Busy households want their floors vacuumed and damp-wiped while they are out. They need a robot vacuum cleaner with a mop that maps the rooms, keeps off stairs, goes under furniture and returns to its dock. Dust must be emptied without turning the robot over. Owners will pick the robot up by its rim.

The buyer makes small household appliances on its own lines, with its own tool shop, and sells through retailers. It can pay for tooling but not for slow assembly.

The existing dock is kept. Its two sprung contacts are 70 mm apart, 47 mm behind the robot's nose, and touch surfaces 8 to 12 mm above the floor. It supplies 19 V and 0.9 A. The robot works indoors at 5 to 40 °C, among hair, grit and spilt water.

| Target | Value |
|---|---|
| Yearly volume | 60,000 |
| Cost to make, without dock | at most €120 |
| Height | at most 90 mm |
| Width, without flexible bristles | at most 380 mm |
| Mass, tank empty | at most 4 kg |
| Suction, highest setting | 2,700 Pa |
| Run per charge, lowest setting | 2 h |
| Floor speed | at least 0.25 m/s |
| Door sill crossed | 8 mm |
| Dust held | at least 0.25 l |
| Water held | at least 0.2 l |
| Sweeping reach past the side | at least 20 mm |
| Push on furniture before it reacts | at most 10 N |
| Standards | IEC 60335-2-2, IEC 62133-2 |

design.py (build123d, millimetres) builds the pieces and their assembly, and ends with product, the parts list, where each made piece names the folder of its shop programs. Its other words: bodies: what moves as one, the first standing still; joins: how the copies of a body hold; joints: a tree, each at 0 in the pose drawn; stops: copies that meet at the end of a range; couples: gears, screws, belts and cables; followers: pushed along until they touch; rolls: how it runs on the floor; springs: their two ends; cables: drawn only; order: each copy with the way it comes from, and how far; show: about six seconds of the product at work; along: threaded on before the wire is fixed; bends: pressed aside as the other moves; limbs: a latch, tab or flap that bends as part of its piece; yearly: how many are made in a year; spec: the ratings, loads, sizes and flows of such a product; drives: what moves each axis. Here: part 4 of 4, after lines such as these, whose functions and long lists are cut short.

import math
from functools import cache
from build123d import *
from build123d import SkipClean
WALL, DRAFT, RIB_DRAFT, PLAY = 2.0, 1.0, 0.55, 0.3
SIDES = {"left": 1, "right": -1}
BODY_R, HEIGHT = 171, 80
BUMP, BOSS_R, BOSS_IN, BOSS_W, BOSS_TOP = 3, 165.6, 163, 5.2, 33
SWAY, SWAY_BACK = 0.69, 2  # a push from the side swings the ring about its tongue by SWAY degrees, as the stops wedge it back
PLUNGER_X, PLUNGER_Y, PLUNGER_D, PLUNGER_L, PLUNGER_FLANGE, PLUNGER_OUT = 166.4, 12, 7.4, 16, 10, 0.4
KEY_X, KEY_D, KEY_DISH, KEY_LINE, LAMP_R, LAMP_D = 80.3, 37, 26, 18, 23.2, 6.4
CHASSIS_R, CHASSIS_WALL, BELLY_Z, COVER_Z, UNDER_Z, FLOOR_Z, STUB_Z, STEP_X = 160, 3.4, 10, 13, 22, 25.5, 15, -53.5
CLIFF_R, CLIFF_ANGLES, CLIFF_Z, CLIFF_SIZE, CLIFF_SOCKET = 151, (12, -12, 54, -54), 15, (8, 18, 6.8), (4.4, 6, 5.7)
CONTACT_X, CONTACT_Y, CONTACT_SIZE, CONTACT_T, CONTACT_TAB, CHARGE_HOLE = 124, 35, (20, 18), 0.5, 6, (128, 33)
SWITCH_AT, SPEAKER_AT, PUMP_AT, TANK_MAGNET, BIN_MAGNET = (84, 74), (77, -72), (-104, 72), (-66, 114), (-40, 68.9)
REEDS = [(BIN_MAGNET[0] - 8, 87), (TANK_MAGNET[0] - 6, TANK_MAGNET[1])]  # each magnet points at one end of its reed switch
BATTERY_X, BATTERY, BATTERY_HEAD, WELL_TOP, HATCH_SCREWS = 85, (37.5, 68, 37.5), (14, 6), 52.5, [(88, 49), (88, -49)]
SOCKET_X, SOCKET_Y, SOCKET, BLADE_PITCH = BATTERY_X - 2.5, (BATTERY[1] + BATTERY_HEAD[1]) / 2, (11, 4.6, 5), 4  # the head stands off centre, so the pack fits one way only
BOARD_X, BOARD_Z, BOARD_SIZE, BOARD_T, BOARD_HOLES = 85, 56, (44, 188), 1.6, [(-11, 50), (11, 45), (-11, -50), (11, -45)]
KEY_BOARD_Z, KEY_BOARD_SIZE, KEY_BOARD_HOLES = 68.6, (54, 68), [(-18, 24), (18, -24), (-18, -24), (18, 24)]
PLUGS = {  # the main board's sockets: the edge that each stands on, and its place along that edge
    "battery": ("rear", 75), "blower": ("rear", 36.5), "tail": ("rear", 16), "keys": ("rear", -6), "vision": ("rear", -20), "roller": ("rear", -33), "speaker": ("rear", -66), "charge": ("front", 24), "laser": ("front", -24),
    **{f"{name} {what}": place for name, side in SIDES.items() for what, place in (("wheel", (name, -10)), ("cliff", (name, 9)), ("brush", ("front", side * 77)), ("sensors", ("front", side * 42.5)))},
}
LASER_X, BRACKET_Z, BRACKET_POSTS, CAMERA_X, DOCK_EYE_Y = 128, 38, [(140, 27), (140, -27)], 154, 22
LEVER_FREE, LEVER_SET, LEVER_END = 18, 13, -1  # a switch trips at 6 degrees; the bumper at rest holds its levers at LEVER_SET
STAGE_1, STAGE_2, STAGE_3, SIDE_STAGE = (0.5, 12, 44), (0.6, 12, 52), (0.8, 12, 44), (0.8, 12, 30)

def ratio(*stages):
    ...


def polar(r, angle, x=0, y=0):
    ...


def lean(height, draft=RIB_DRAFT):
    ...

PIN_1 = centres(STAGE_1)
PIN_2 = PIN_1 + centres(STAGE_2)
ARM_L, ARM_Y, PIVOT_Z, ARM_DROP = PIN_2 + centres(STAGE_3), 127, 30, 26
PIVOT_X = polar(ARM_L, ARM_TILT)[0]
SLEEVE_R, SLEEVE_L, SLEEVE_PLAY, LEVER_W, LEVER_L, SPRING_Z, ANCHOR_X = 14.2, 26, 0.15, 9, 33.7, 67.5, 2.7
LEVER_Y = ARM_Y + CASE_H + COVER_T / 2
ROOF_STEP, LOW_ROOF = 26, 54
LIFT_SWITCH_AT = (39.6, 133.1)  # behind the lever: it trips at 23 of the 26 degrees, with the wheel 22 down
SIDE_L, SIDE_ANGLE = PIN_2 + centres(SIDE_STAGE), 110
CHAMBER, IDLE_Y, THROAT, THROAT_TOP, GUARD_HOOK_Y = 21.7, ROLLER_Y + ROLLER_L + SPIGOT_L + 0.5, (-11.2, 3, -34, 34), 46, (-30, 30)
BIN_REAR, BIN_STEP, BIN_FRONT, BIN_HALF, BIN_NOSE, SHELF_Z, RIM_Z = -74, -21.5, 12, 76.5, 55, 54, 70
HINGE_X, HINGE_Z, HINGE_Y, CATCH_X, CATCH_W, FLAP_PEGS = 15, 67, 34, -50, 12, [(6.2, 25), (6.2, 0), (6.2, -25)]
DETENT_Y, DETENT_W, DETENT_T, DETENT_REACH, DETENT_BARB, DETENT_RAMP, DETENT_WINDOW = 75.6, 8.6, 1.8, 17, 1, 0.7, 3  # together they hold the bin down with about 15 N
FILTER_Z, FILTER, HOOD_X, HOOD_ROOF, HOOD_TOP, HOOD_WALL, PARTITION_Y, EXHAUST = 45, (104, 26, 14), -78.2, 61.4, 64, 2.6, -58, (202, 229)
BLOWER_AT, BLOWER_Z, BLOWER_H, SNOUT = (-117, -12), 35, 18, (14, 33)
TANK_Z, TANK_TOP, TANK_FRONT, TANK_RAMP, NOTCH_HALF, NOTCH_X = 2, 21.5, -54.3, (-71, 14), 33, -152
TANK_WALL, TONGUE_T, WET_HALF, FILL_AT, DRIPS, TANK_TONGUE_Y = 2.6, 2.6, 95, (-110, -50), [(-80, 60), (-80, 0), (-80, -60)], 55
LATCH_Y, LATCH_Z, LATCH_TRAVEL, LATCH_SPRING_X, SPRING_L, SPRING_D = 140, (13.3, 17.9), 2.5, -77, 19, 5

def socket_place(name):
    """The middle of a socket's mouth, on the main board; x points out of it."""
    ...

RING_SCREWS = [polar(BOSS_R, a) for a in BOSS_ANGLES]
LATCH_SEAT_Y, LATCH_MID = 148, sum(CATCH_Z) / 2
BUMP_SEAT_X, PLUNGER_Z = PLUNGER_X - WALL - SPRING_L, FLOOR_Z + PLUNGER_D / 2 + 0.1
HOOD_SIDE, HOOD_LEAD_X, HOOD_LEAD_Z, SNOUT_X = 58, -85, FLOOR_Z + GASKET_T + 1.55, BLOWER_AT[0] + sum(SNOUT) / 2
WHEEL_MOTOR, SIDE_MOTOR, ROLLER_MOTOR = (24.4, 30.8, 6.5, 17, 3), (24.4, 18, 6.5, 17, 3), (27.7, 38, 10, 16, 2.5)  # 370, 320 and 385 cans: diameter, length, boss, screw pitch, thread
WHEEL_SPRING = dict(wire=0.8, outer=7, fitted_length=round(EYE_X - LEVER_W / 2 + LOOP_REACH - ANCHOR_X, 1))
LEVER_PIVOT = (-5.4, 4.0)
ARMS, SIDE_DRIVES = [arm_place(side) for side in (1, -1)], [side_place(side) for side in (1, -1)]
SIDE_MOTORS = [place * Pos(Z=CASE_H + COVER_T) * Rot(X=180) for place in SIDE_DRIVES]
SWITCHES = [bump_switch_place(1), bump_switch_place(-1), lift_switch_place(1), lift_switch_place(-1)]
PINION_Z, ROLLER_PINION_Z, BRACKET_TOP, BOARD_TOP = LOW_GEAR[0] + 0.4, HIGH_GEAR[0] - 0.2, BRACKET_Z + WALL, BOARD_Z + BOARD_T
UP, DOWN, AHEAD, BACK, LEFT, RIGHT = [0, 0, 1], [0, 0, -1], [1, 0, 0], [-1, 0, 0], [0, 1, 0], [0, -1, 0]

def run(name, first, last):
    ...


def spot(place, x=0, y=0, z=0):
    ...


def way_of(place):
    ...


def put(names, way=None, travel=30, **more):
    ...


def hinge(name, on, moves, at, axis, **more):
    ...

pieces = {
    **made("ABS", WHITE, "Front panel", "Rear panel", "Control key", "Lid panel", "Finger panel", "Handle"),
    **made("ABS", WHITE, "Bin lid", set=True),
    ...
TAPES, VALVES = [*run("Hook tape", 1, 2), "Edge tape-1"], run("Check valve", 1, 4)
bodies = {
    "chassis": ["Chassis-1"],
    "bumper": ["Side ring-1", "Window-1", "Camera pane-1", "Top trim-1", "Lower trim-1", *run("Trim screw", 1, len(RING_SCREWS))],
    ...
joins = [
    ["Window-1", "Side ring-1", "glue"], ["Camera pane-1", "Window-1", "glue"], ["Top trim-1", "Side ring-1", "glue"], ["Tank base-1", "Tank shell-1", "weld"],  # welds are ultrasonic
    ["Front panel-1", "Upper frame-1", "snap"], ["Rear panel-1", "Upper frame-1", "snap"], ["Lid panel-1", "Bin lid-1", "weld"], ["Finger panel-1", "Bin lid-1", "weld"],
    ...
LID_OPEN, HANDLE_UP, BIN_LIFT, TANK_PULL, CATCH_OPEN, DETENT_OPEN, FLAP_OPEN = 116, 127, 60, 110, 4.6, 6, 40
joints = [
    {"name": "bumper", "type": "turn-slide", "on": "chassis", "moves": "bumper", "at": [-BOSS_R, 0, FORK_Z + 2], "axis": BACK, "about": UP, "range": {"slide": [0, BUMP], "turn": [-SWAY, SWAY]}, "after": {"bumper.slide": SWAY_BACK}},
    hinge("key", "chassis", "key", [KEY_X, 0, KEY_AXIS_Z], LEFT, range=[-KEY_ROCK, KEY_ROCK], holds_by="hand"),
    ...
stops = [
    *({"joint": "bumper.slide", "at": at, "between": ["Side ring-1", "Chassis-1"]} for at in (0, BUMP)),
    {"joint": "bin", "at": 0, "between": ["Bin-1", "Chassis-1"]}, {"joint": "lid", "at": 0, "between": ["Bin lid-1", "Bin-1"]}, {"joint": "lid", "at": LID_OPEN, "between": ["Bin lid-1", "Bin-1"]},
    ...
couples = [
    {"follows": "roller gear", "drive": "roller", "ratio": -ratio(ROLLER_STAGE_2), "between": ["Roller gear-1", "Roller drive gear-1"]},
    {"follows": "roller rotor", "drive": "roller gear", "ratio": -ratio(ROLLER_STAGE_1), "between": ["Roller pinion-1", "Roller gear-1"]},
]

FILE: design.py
drives = [
    {"joint": "roller", "by": ["Roller motor-1", "Roller armature-1"], "rated": 0.06, "peak": 0.2, "speed": 7200},
    {"joint": "blower", "by": ["Blower housing-1", "Impeller-1"], "rated": 0.011, "peak": 0.02, "speed": 108000},
    {"joint": "laser", "by": ["Laser base-1", "Laser head-1"], "rated": 0.001, "peak": 0.003, "speed": 2160},
]
FLAP_ROOT, PLUNGER_RANGE = FLAP_PEGS[0][0] - 2, [PLUNGER_L - WALL - SPRING_L, PLUNGER_OUT]
limbs = [{"name": "inlet flap", "of": "Inlet flap-1", "box": [[THROAT[0] - 3, THROAT[2] - 3, SHELF_Z], [FLAP_ROOT, THROAT[3] + 3, SHELF_Z + 2 * WALL]], "at": [FLAP_ROOT, 0, SHELF_Z + WALL], "axis": LEFT, "range": [0, FLAP_OPEN]}]  # the air lifts it
followers, springs, wheel_steps, side_steps, button_steps = [], [], [], [], []

for n, (name, side) in enumerate(SIDES.items(), 1):
    arm, drive, out, inward = ARMS[n - 1], SIDE_DRIVES[n - 1], [0, side, 0], [0, -side, 0]
    housing, case, button = (f"{name.capitalize()} {piece}-1" for piece in ("wheel housing", "side case", "tank button"))
    arm_pins, side_pins, tufts = run("Gear pin", 2 * n - 1, 2 * n), run("Gear pin", 2 * n + 3, 2 * n + 4), run("Tuft", 3 * n - 2, 3 * n)
    arm_screws, motor_screws, side_screws = run("Arm screw", 3 * n - 2, 3 * n), run("Motor screw", 2 * n - 1, 2 * n), run("Side motor screw", 2 * n - 1, 2 * n)
    bodies |= {
        f"{name} arm": [f"Wheel arm-{n}", f"Arm cover-{n}", f"Wheel motor-{n}", f"Bearing outer ring-{n}", *arm_pins, *arm_screws, *motor_screws],
        f"{name} wheel": [f"{piece}-{n}" for piece in ("Axle gear", "Bearing inner ring", "Wheel rim", "Tyre", "Wheel screw")],
        f"{name} brush": [f"Spindle gear-{n}", f"Brush hub-{n}", f"Brush arms-{n}", f"Brush screw-{n}", *tufts],
        f"{name} tank button": [button], f"{name} plunger": [f"Plunger-{n}"], f"{name} bump lever": [f"Switch lever-{n}"], f"{name} lift lever": [f"Switch lever-{n + 2}"],
    }
    joints += [
        hinge(f"{name} suspension", "chassis", f"{name} arm", spot(arm, z=-SLEEVE_L / 2), RIGHT, range=[0, ARM_DROP], lifted=True),
        hinge(f"{name} wheel", f"{name} arm", f"{name} wheel", spot(arm, ARM_L), LEFT),
        hinge(f"{name} brush", "chassis", f"{name} brush", spot(drive, SIDE_L), [0, 0, -side]),
        {"name": f"{name} tank button", "type": "slide", "on": "tank", "moves": f"{name} tank button", "at": [LATCH_SPRING_X, side * LATCH_SEAT_Y, LATCH_MID], "axis": inward, "range": [0, LATCH_TRAVEL]},
        {"name": f"{name} plunger", "type": "slide", "on": "chassis", "moves": f"{name} plunger", "at": [PLUNGER_X - PLUNGER_L / 2, side * PLUNGER_Y, PLUNGER_Z], "axis": AHEAD, "range": PLUNGER_RANGE},
        hinge(f"{name} bump lever", "chassis", f"{name} bump lever", spot(SWITCHES[n - 1], *LEVER_PIVOT), way_of(SWITCHES[n - 1]), range=[LEVER_END - LEVER_SET, LEVER_FREE - LEVER_SET]),
        hinge(f"{name} lift lever", "chassis", f"{name} lift lever", spot(SWITCHES[n + 1], *LEVER_PIVOT), way_of(SWITCHES[n + 1]), range=[LEVER_END - LEVER_FREE, 0]),
    ]
    for train, k, place, on, axis, last, output, armature in ((f"{name} wheel", n, arm, f"{name} arm", LEFT, STAGE_3, f"Axle gear-{n}", f"Wheel armature-{n}"), (f"{name} brush", n + 2, drive, "chassis", [0, 0, -side], SIDE_STAGE, f"Spindle gear-{n}", f"Side armature-{n}")):
        leader, mate = train, output
        for part, x, stage, members in (("second gear", PIN_2, last, [f"Second gear-{k}"]), ("first gear", PIN_1, STAGE_2, [f"First gear-{k}"]), ("rotor", 0, STAGE_1, [f"Motor pinion-{k}", armature])):
            bodies[f"{train} {part}"] = members
            joints.append(hinge(f"{train} {part}", on, f"{train} {part}", spot(place, x, 0, 7), axis))
            couples.append({"follows": f"{train} {part}", "drive": leader, "ratio": -ratio(stage), "between": [members[0], mate]})
            leader, mate = f"{train} {part}", members[0]
        joins.append([f"Motor pinion-{k}", armature, "press"])
    drives += [
        {"joint": f"{name} wheel", "by": [f"Wheel motor-{n}", f"Wheel armature-{n}"], "rated": 0.16, "peak": 0.6, "speed": 492},
        {"joint": f"{name} brush", "by": [f"Side motor-{n}", f"Side armature-{n}"], "rated": 0.04, "peak": 0.15, "speed": 900},
    ]
    joins += [
        *([pin, f"Wheel arm-{n}", "press"] for pin in arm_pins), *([pin, case, "press"] for pin in side_pins), *([f"Brush arms-{n}", insert, "overmould"] for insert in (f"Brush hub-{n}", *tufts)),
        [f"Bearing outer ring-{n}", f"Wheel arm-{n}", "glue"], [f"Bearing inner ring-{n}", f"Axle gear-{n}", "press"], [f"Tyre-{n}", f"Wheel rim-{n}", "overmould"],
        [f"Microswitch-{n}", "Chassis-1", "glue"], [f"Microswitch-{n + 2}", housing, "glue"],
    ]
    stops += [
        *({"joint": f"{name} suspension", "at": at, "between": [f"Arm cover-{n}", housing]} for at in (0, ARM_DROP)),
        *({"joint": f"{name} plunger", "at": at, "between": [f"Plunger-{n}", "Chassis-1"]} for at in PLUNGER_RANGE),
        {"joint": f"{name} tank button", "at": 0, "between": [button, "Tank shell-1"]}, {"joint": f"{name} tank button", "at": LATCH_TRAVEL, "between": [button, "Tank base-1"]},
    ]
    followers += [
        {"joint": f"{name} plunger", "between": [f"Plunger-{n}", "Side ring-1"], "toward": 1}, {"joint": f"{name} bump lever", "between": [f"Switch lever-{n}", "Side ring-1"], "toward": 1},
        {"joint": f"{name} lift lever", "between": [f"Switch lever-{n + 2}", f"Arm cover-{n}"], "toward": 1}, {"joint": f"{name} detent", "between": ["Chassis-1", "Bin-1"], "toward": -1},
    ]
    springs += [
        {"copy": f"Wheel spring-{n}", "from": ["chassis", [ANCHOR_X, side * LEVER_Y, SPRING_Z]], "to": [f"{name} arm", [ANCHOR_X + WHEEL_SPRING["fitted_length"], side * LEVER_Y, SPRING_Z]]},
        {"copy": f"Return spring-{n}", "from": ["chassis", [BUMP_SEAT_X, side * PLUNGER_Y, PLUNGER_Z]], "to": [f"{name} plunger", [BUMP_SEAT_X + SPRING_L, side * PLUNGER_Y, PLUNGER_Z]]},
        {"copy": f"Return spring-{n + 2}", "from": ["tank", [LATCH_SPRING_X, side * (LATCH_SEAT_Y - SPRING_L), LATCH_MID]], "to": [f"{name} tank button", [LATCH_SPRING_X, side * LATCH_SEAT_Y, LATCH_MID]]},
    ]
    limbs.append({"name": f"{name} catch", "of": "Bin lid-1", "box": [[CATCH_X - CATCH_W, min(side * (BIN_HALF - 2), side * (BIN_HALF + 3)), SHELF_Z - 4], [CATCH_X + CATCH_W, max(side * (BIN_HALF - 2), side * (BIN_HALF + 3)), RIM_Z - 0.2]], "at": [CATCH_X, side * (BIN_HALF + 1.3), RIM_Z], "axis": [side, 0, 0], "range": [0, CATCH_OPEN]})
    inner, outer = sorted(side * y for y in (DETENT_Y - 2, DETENT_Y + DETENT_T + 1))
    limbs.append({"name": f"{name} detent", "of": "Chassis-1", "box": [[CATCH_X - DETENT_W, inner, FLOOR_Z + 0.2], [CATCH_X + DETENT_W, outer, SHELF_Z - 4]], "at": [CATCH_X, side * (DETENT_Y + DETENT_T / 2), FLOOR_Z], "axis": [-side, 0, 0], "range": [0, DETENT_OPEN]})
    wheel_steps += [{"group": f"{name} wheel module", "steps": [
        put(f"Wheel arm-{n}"), put([f"Bearing outer ring-{n}", f"Bearing inner ring-{n}"], out), put([f"Wheel motor-{n}", f"Wheel armature-{n}"], inward, 40), put(motor_screws, out), put(f"Motor pinion-{n}", out),
        put(arm_pins, out), put(f"First gear-{n}", out), put(f"Axle gear-{n}", out, 35), put(f"Second gear-{n}", out), put(f"Arm cover-{n}", out), put(arm_screws, out),
        {"group": f"{name} wheel", "steps": [put(f"Wheel rim-{n}"), put(f"Tyre-{n}", in_place="poured")]}, put(f"@{name} wheel", inward), put(f"Wheel screw-{n}", inward)]},
        put(f"@{name} wheel module", UP, 80), put(housing, UP, 60), put(f"Wheel spring-{n}", UP), put([f"Microswitch-{n + 2}", f"Switch lever-{n + 2}"], UP), put([f"Microswitch-{n}", f"Switch lever-{n}"], UP, 60)]
    side_steps += [{"group": f"{name} side drive", "steps": [
        put(case), put(side_pins, UP), put(f"First gear-{n + 2}", UP), put(f"Spindle gear-{n}", UP, 35), put(f"Second gear-{n + 2}", UP),
        {"group": f"{name} side motor", "steps": [put(f"Side cover-{n}"), put([f"Side motor-{n}", f"Side armature-{n}"], UP), put(side_screws, DOWN), put(f"Motor pinion-{n + 2}", DOWN)]}, put(f"@{name} side motor", UP)]},
        put(f"@{name} side drive", UP, 70)]
    button_steps += [{"group": f"{name} button", "steps": [put(button), put(f"Return spring-{n + 2}", inward)]}, put(f"@{name} button", path=[[0, -side * 4.4, 0], [0, 0, -25]])]

body_steps = [
    put("Chassis-1"), put(["Main switch-1", "Battery socket-1"], DOWN, 50), put("Air port-1", UP, 60), put("Dosing pump-1", UP, 60), put(["Speaker-1", *run("Reed switch", 1, 2), "Exhaust foam-1"], UP, 60),
    {"group": "caster", "steps": [put("Caster fork-1"), put("Caster stem-1", DOWN, 40), put("Caster wheel-1", DOWN), put("Caster axle-1", LEFT), put("Caster washer-1", UP)]},
    put("@caster", DOWN, 40), put("Caster clip-1", path=[[-8, 0, 0], [0, 0, 50]]),
    {"group": "blower", "steps": [put(["Blower housing-1", "Impeller-1"]), put(run("Grommet", 1, 3), UP), put(run("Eyelet", 1, 3), UP), put("Outlet collar-1", RIGHT)]}, put("@blower", UP, 60), put(run("Blower screw", 1, 3), UP, 50),
    {"group": "hood", "steps": [put("Fan hood-1"), put("Filter seal-1", AHEAD), put("Hood gasket-1", DOWN)]}, put("@hood", UP, 60), put(run("Post screw", 1, 3), UP),
    *wheel_steps, put(run("Housing screw", 1, 6), UP, 60), *side_steps, put(run("Side drive screw", 1, 6), UP, 60),
    *(step for n, name in enumerate(SIDES, 1) for step in ({"group": f"{name} plunger", "steps": [put(f"Plunger-{n}"), put(f"Return spring-{n}", BACK)]}, put(f"@{name} plunger", UP, 60))),
    {"group": "deck", "steps": [
        put("Brush deck-1"),
        {"group": "roller gearbox", "steps": [put("Roller case-1"), put(["Bearing outer ring-3", "Bearing inner ring-3"], RIGHT), put(["Roller motor-1", "Roller armature-1"], LEFT), put(run("Roller motor screw", 1, 2), RIGHT), put("Roller pinion-1", RIGHT),
                                              put("Gear pin-9", RIGHT), put("Roller drive gear-1", RIGHT), put("Roller gear-1", RIGHT), put("Roller case cover-1", RIGHT)]},
        put("@roller gearbox", RIGHT, 50), put(run("Gearbox screw", 1, 3), RIGHT), put("Throat seal-1", UP)]},
    put("@deck", DOWN, 70),
    {"group": "optics", "steps": [put("Optics bracket-1"), put(["Laser base-1", "Laser head-1"], UP), put(["Camera-1", *run("Dock receiver", 1, 2)], UP), put(run("Optics screw", 1, 4), DOWN)]},
    put("@optics", UP, 60), {"group": "vision", "steps": [put("Vision board-1"), put("Heat sink-1", BACK)]}, put("@vision", UP, 50), put("Main board-1", UP), put(run("Post screw", 4, 9), UP, 50),
    {"group": "bottom", "steps": [put("Bottom cover-1"), put(run("Charging plate", 1, 2), DOWN), put(run("Cliff sensor", 1, 4), UP)]}, put("@bottom", DOWN), put(run("Cover screw", 1, 7), DOWN),
    {"group": "top", "steps": [put("Upper frame-1"), put("Key board-1", DOWN), put(run("Key board screw", 1, 4), DOWN)]}, put("@top", UP), put(run("Frame screw", 1, 7), UP),
    {"group": "bumper", "steps": [put("Side ring-1"), {"group": "window", "steps": [put("Window-1"), put("Camera pane-1", BACK, 10)]}, put("@window", AHEAD, 40), put("Top trim-1", UP)]},
    put("@bumper", path=[[0, 0, 3.6], [1.5, 0, 3.2], [0, 0, 75]]), put("Lower trim-1", DOWN, 40), put(run("Trim screw", 1, len(RING_SCREWS)), DOWN),
    {"group": "key", "steps": [put("Control key-1"), put(run("Key stud", 1, 2), DOWN)]}, put("@key", UP), put(run("Lamp lens", 1, 3), UP), put(["Front panel-1", "Rear panel-1"], UP),
    put("Battery-1", DOWN, 60), put("Battery hatch-1", DOWN), put(run("Cover screw", 8, 9), DOWN),
    {"group": "roller", "steps": [put("Roller core-1"), put(run("Roller blade", 1, 2) + run("Bristle strip", 1, 2), LEFT, 160), put("Drive cap-1", RIGHT), put("Idle cap-1", LEFT), put("Roller pin-1", LEFT),
                                  {"group": "idle bearing", "steps": [put("Bearing block-1"), put(["Idle outer ring-1", "Idle inner ring-1"], RIGHT)]}, put("@idle bearing", LEFT)]},
    put("@roller", path=[[0, 4.5, 0], [0, 0, -60]]),
    {"group": "guard", "steps": [put("Roller guard-1"), put("Floor lip-1", DOWN)]}, put("@guard", DOWN),
    *(step for n, name in enumerate(SIDES, 1) for step in ({"group": f"{name} brush", "steps": [put(f"Brush hub-{n}"), put(run("Tuft", 3 * n - 2, 3 * n), UP), put(f"Brush arms-{n}", in_place="poured")]}, put(f"@{name} brush", DOWN))),
    put(run("Brush screw", 1, 2), DOWN),
    {"group": "bin", "steps": [put("Bin-1"), put(["Inlet flap-1", "Bin magnet-1"], UP, 50), put("Filter-1", BACK),
                               {"group": "lid", "steps": [put("Bin lid-1"), {"group": "handle", "steps": [put("Handle-1"), put("Handle pin-1", LEFT), put("Handle pin-2", RIGHT)]}, put("@handle", UP),
                                                          put(["Lid panel-1", "Finger panel-1"], UP), put("Lid gasket-1", DOWN)]},
                               put("@lid", UP), put("Hinge pin-1", LEFT, 70), put("Hinge pin-2", RIGHT, 70)]},
    put("@bin", UP, BIN_LIFT),
]
order = [
    put("Tank shell-1"), *button_steps, put("Tank magnet-1", DOWN),
    {"group": "tank floor", "steps": [put("Tank base-1"), put(VALVES[:3], UP)]}, put("@tank floor", DOWN), put(["Fill plug-1", VALVES[3]], UP), put(TAPES, DOWN), put("Mop pad-1", DOWN),
    {"group": "body", "steps": body_steps},
    put("@body", AHEAD, 150, aside={f"{name.capitalize()} tank button-1": [0, -side * LATCH_TRAVEL, 0] for name, side in SIDES.items()}),  # in use it is the tank that is pushed into the body from behind
]

PLUG_Z, LOW_Z, UNDER_BOARD_Z = BOARD_TOP + 2.5, FLOOR_Z + 1.8, BOARD_Z - 1.7
TAB_X, TAB_Z, ROUND_CASTER = CONTACT_X + 12, COVER_Z + 1.25, [(139, 21), (150, 7)]
PLUS, THERMISTOR, MINUS = ([(SOCKET_X + k * BLADE_PITCH, SOCKET_Y + SOCKET[1] / 2 + dy, UNDER_BOARD_Z) for dy in (5, 0)] for k in (-1, 0, 1))


def plug(name, straight, beside=0):
    """A lead's first two corners: at its plug, and straight out from it."""
    return [spot(Pos(BOARD_X, 0, PLUG_Z) * socket_place(name), x, beside) for x in (0, straight)]


def lead(d, colour, *corners, ends_on="chassis"):
    """A lead from corner to corner, bent round each at 3.2 times its diameter."""
    points = [Vector(*corner) for corner in corners]
    ways = [(b - a).normalized() for a, b in zip(points, points[1:])]
    stations = [(points[0], ways[0])]
    for corner, into, out in zip(points[1:], ways, ways[1:]):
        back = max(lean(3.2 * d, into.get_angle(out) / 2), 2)
        stations += [(corner - into * back, into), (corner + out * back, out)]
    stations.append((points[-1], ways[-1]))
    if ends_on != "chassis":  # the last bend hangs free and gives the slack
        del stations[-2]
    through = [["chassis", [round(v, 2) for v in at], [round(v, 4) for v in way]] for at, way in stations]
    through[-1][0] = ends_on
    return {"d": d, "finish": f"{colour} rubber", "through": through}


def twin(d, colours, *corners, **more):
    """Two leads side by side, or two bundles of thin cores."""
    return [lead(d, colour, *([v + way * 0.36 * d for v in corner] for corner in corners), **more) for colour, way in zip(colours.split(), (1, -1))]


def to_tail(beside, lane):
    """From the tail socket round the bin's nose to the lane beside the bin well."""
    return [*plug("tail", 26 + beside / 2, beside), (30 - beside / 2, 64, PLUG_Z), (6, lane, PLUG_Z)]


# Rails. VBAT: 14.4 V, 6 A peak, from the battery through the main switch and a 6.3 A fuse; the switch cuts every drive, and the watchdog shuts all drivers.
# Dock: 19 V, 0.9 A, by the two plates and the charge plug to a BQ24650 charger, which works without the controller: 0.8 A, 16.76 V, from 0 to 45 C.
# +5V: 3 A from the step-down converter, which runs from VBAT or from the dock. +3V3: 0.8 A from a linear regulator on +5V.
# OPTICS (5 V) and SENSORS (3.3 V) are switched off by the controller at rest; asleep, the robot takes about 6 mA.
# The 12 V motors are pulsed down from VBAT. The pack plugs onto its socket: plus to the main switch, minus and thermistor to the battery plug.
# Wheel motors: one DRV8871 bridge each, limited to 1.6 A, by the wheel plugs, which also take the Hall encoders and the lift switches. The bridges brake by shorting.
# Roller motor: DRV8870 limited to 2.5 A, both ways, over doubled pins, roller plug. Side motors and pump: one low-side transistor each, brush plugs and tail plug.
# Roller and side motors each have a shunt, by which the controller finds a jam and stops the motor.
# Blower: its own driver on VBAT, 2.1 A over doubled pins, with speed input and output, blower plug.
# Laser scanner: OPTICS and serial line, laser plug. Vision board: OPTICS and serial line, vision plug; the camera hangs on it by a flat cable.
# Inner cliff sensors, dock receivers and bumper switches: SENSORS and controller inputs, sensor plugs. Outer cliff sensors: cliff plugs. Sensors and receivers have sockets of their own.
# Speaker: PAM8302 amplifier, speaker plug. Reed switches of bin and tank: tail plug. Start and stop key, home key and lamps: keys plug.
# Only the left and right plugs of one kind are alike; all others differ in series or pin count.
cables = [
    lead(2, "red", *PLUS[::-1], (SWITCH_AT[0], 54, 49), (SWITCH_AT[0], SWITCH_AT[1] - 3.5, 49), (SWITCH_AT[0], SWITCH_AT[1] - 3.5, 39.1)),
    lead(2, "red", *plug("battery", 10, -3), (53, SWITCH_AT[1] + 3.5, 46.5), (SWITCH_AT[0], SWITCH_AT[1] + 3.5, 46.5), (SWITCH_AT[0], SWITCH_AT[1] + 3.5, 39.1)),
    lead(2, "black", *plug("battery", 10, 3), (53, 72, 46.5), (66, 72, 46.5), (80, 60, 46.5), (88, 54, 50), *MINUS),
    lead(0.8, "white", *plug("battery", 7), (56, 75, 51.5), (68, 72, 51.5), (BATTERY_X, 56, 53), *THERMISTOR),
    lead(3, "black", *plug("blower", 17), (32, 70, 64), (12, 90.5, 64), (HOOD_LEAD_X, 90.5, 64), (HOOD_LEAD_X, 87, HOOD_LEAD_Z), (HOOD_LEAD_X, 0, HOOD_LEAD_Z), (BLOWER_AT[0] + 20, BLOWER_AT[1], BLOWER_Z - 5)),
    *twin(1, "grey white", *to_tail(4, REEDS[0][1]), (REEDS[0][0] + 13.5, REEDS[0][1], PLUG_Z), (REEDS[0][0] + 13.5, REEDS[0][1], LOW_Z), (REEDS[0][0] + 8, REEDS[0][1], LOW_Z)),
    *twin(1, "red black", *to_tail(0, 93.8), (PUMP_AT[0] + 13, 93.8, PLUG_Z), (*polar(7.8, 60, *PUMP_AT), PLUG_Z)),
    *twin(1, "red black", *plug("speaker", 4), (59, PLUGS["speaker"][1], 52), (*SPEAKER_AT, 45), (*SPEAKER_AT, FLOOR_Z + 5.9)),
    *twin(1, "grey white", *to_tail(-4, 96.5), (-62, 96.5, PLUG_Z), (REEDS[1][0] - 13.5, REEDS[1][1], PLUG_Z), (REEDS[1][0] - 13.5, REEDS[1][1], LOW_Z), (REEDS[1][0] - 8, REEDS[1][1], LOW_Z)),
    *twin(1, "white grey", *plug("keys", 17), (46, PLUGS["keys"][1], KEY_BOARD_Z + 3), (KEY_X - KEY_BOARD_SIZE[0] / 2, PLUGS["keys"][1], KEY_BOARD_Z + 3)),
    *twin(1.4, "red black", *plug("vision", 8.2), (54.8, -18, 50)),
    *twin(0.4, "white grey", (54.8, -6, 49.5), (54.8, -6, UNDER_BOARD_Z), (70, -6, UNDER_BOARD_Z), (100, -22, UNDER_BOARD_Z), (140, -22, UNDER_BOARD_Z), (CAMERA_X, -22, 52), (CAMERA_X, -15, 52)),
    *twin(1.5, "red black", *plug("roller", 8), (44, -32.5, 63), (33, -32.5, 63), (34.8, -32.5, 54), ends_on="deck"),
    *twin(1.4, "red black", *plug("laser", 17), (134, -27, 48), (134, -19.3, 48)),
    lead(1.5, "red", *plug("charge", 19, 1), (CHARGE_HOLE[0] - 1, CHARGE_HOLE[1] + 1, 45), (CHARGE_HOLE[0] - 1, CHARGE_HOLE[1] + 1, TAB_Z), (TAB_X, CONTACT_Y, TAB_Z)),
    lead(1.5, "black", *plug("charge", 21, -1), (CHARGE_HOLE[0] + 1, CHARGE_HOLE[1] - 1, 45), (CHARGE_HOLE[0] + 1, CHARGE_HOLE[1] - 1, 18), *((x, side * y, 18) for side in (1, -1) for x, y in ROUND_CASTER[::side]), (TAB_X, -CONTACT_Y, TAB_Z)),
]
for n, (name, side) in enumerate(SIDES.items()):
    inner, outer = (polar(CLIFF_R, side * angle) for angle in CLIFF_ANGLES[::2])
    encoder_y, lift_z, cliff_top = side * (ARM_Y - WHEEL_MOTOR[1] - 0.7), LOW_ROOF + WALL + 3.2, CLIFF_Z + CLIFF_SIZE[2] + CLIFF_SOCKET[2]
    terminal = max(spot(SIDE_MOTORS[n], 0, y, -SIDE_MOTOR[1] - 1.7) for y in (9.2, -9.2))
    cables += [
        lead(2.5, "black", *plug(f"{name} wheel", 18, -2 * side), (PIVOT_X + 2, side * 112, PLUG_Z), (PIVOT_X + 2, encoder_y, PLUG_Z), (PIVOT_X + 2, encoder_y, PIVOT_Z + 11.6), ends_on=f"{name} arm"),
        *twin(1, "grey white", *plug(f"{name} wheel", 8, 4.5 * side), (66, side * 118, 65), (LIFT_SWITCH_AT[0] - 5.5, side * LIFT_SWITCH_AT[1], 65), (LIFT_SWITCH_AT[0] - 5.5, side * LIFT_SWITCH_AT[1], lift_z)),
        *twin(1, "blue black", *plug(f"{name} cliff", 14), (*outer, PLUG_Z), (*outer, cliff_top)),
        *twin(1.2, "red black", *plug(f"{name} brush", 22), terminal),
        *twin(1, "blue black", *plug(f"{name} sensors", 17), (135, side * 41, 50), (*inner, 44), (*inner, cliff_top)),
        *twin(1, "grey white", *plug(f"{name} sensors", 23, 1.6 * side), spot(SWITCHES[n], 0, -13), spot(SWITCHES[n], 0, -6)),
        *twin(1, "yellow black", *plug(f"{name} sensors", 19, -1.6 * side), (140, side * 23, 46.5), (CAMERA_X - 8, side * DOCK_EYE_Y, 46)),
    ]

product = {
    "name": "Robot vacuum cleaner with mop",
    "yearly": 60000,
    "pieces": pieces, "bodies": bodies, "joins": joins, "joints": joints, "stops": stops, "couples": couples, "followers": followers, "limbs": limbs, "springs": springs, "drives": drives,
    "bends": [["Throat seal-1", "Bin-1"], *([stud, "Key board-1"] for stud in run("Key stud", 1, 2))],
    "rolls": {"along": AHEAD, "wheels": [["left wheel", "Tyre-1"], ["right wheel", "Tyre-2"], ["caster wheel", "Caster wheel-1"]]},
    "cables": cables,
    "order": order,
    "show": [
        {"move": {"roll": 300, "left brush": 720, "right brush": 720, "roller": 2160, "blower": 3600, "laser": 1440}, "seconds": 2.5, "steady": True},
        {"move": {"bumper.slide": SWAY_BACK, "bumper.turn": SWAY}, "seconds": 0.2},
        {"move": {"bumper.slide": BUMP, "bumper.turn": 0}, "seconds": 0.2},
        {"move": {"bumper.slide": 0, "roll": 0, "left brush": 1080, "right brush": 1080, "roller": 3240, "laser": 2160}, "seconds": 1.3},
        {"move": {"handle": 90}, "seconds": 0.8},
        {"move": {"bin": BIN_LIFT}, "seconds": 1.1},
    ],
    "spec": {"size": [None, None, HEIGHT], "grams": 3600, "volts": 14.4, "run_hours": 2,
             "flows": [{"of": "water", "bar": 0.02, "in": [*FILL_AT, TANK_Z + WALL + 4], "out": [*DRIPS[1], TANK_Z + WALL / 2], "bore": 0.8},
                       {"of": "air", "bar": 0.027, "in": [sum(THROAT[:2]) / 2, 0, THROAT_TOP - 1], "out": [*BLOWER_AT, HOOD_ROOF - 4], "open": {"inlet flap": FLAP_OPEN}, "shut": {"inlet flap": 0}, "bore": 8}]},
}
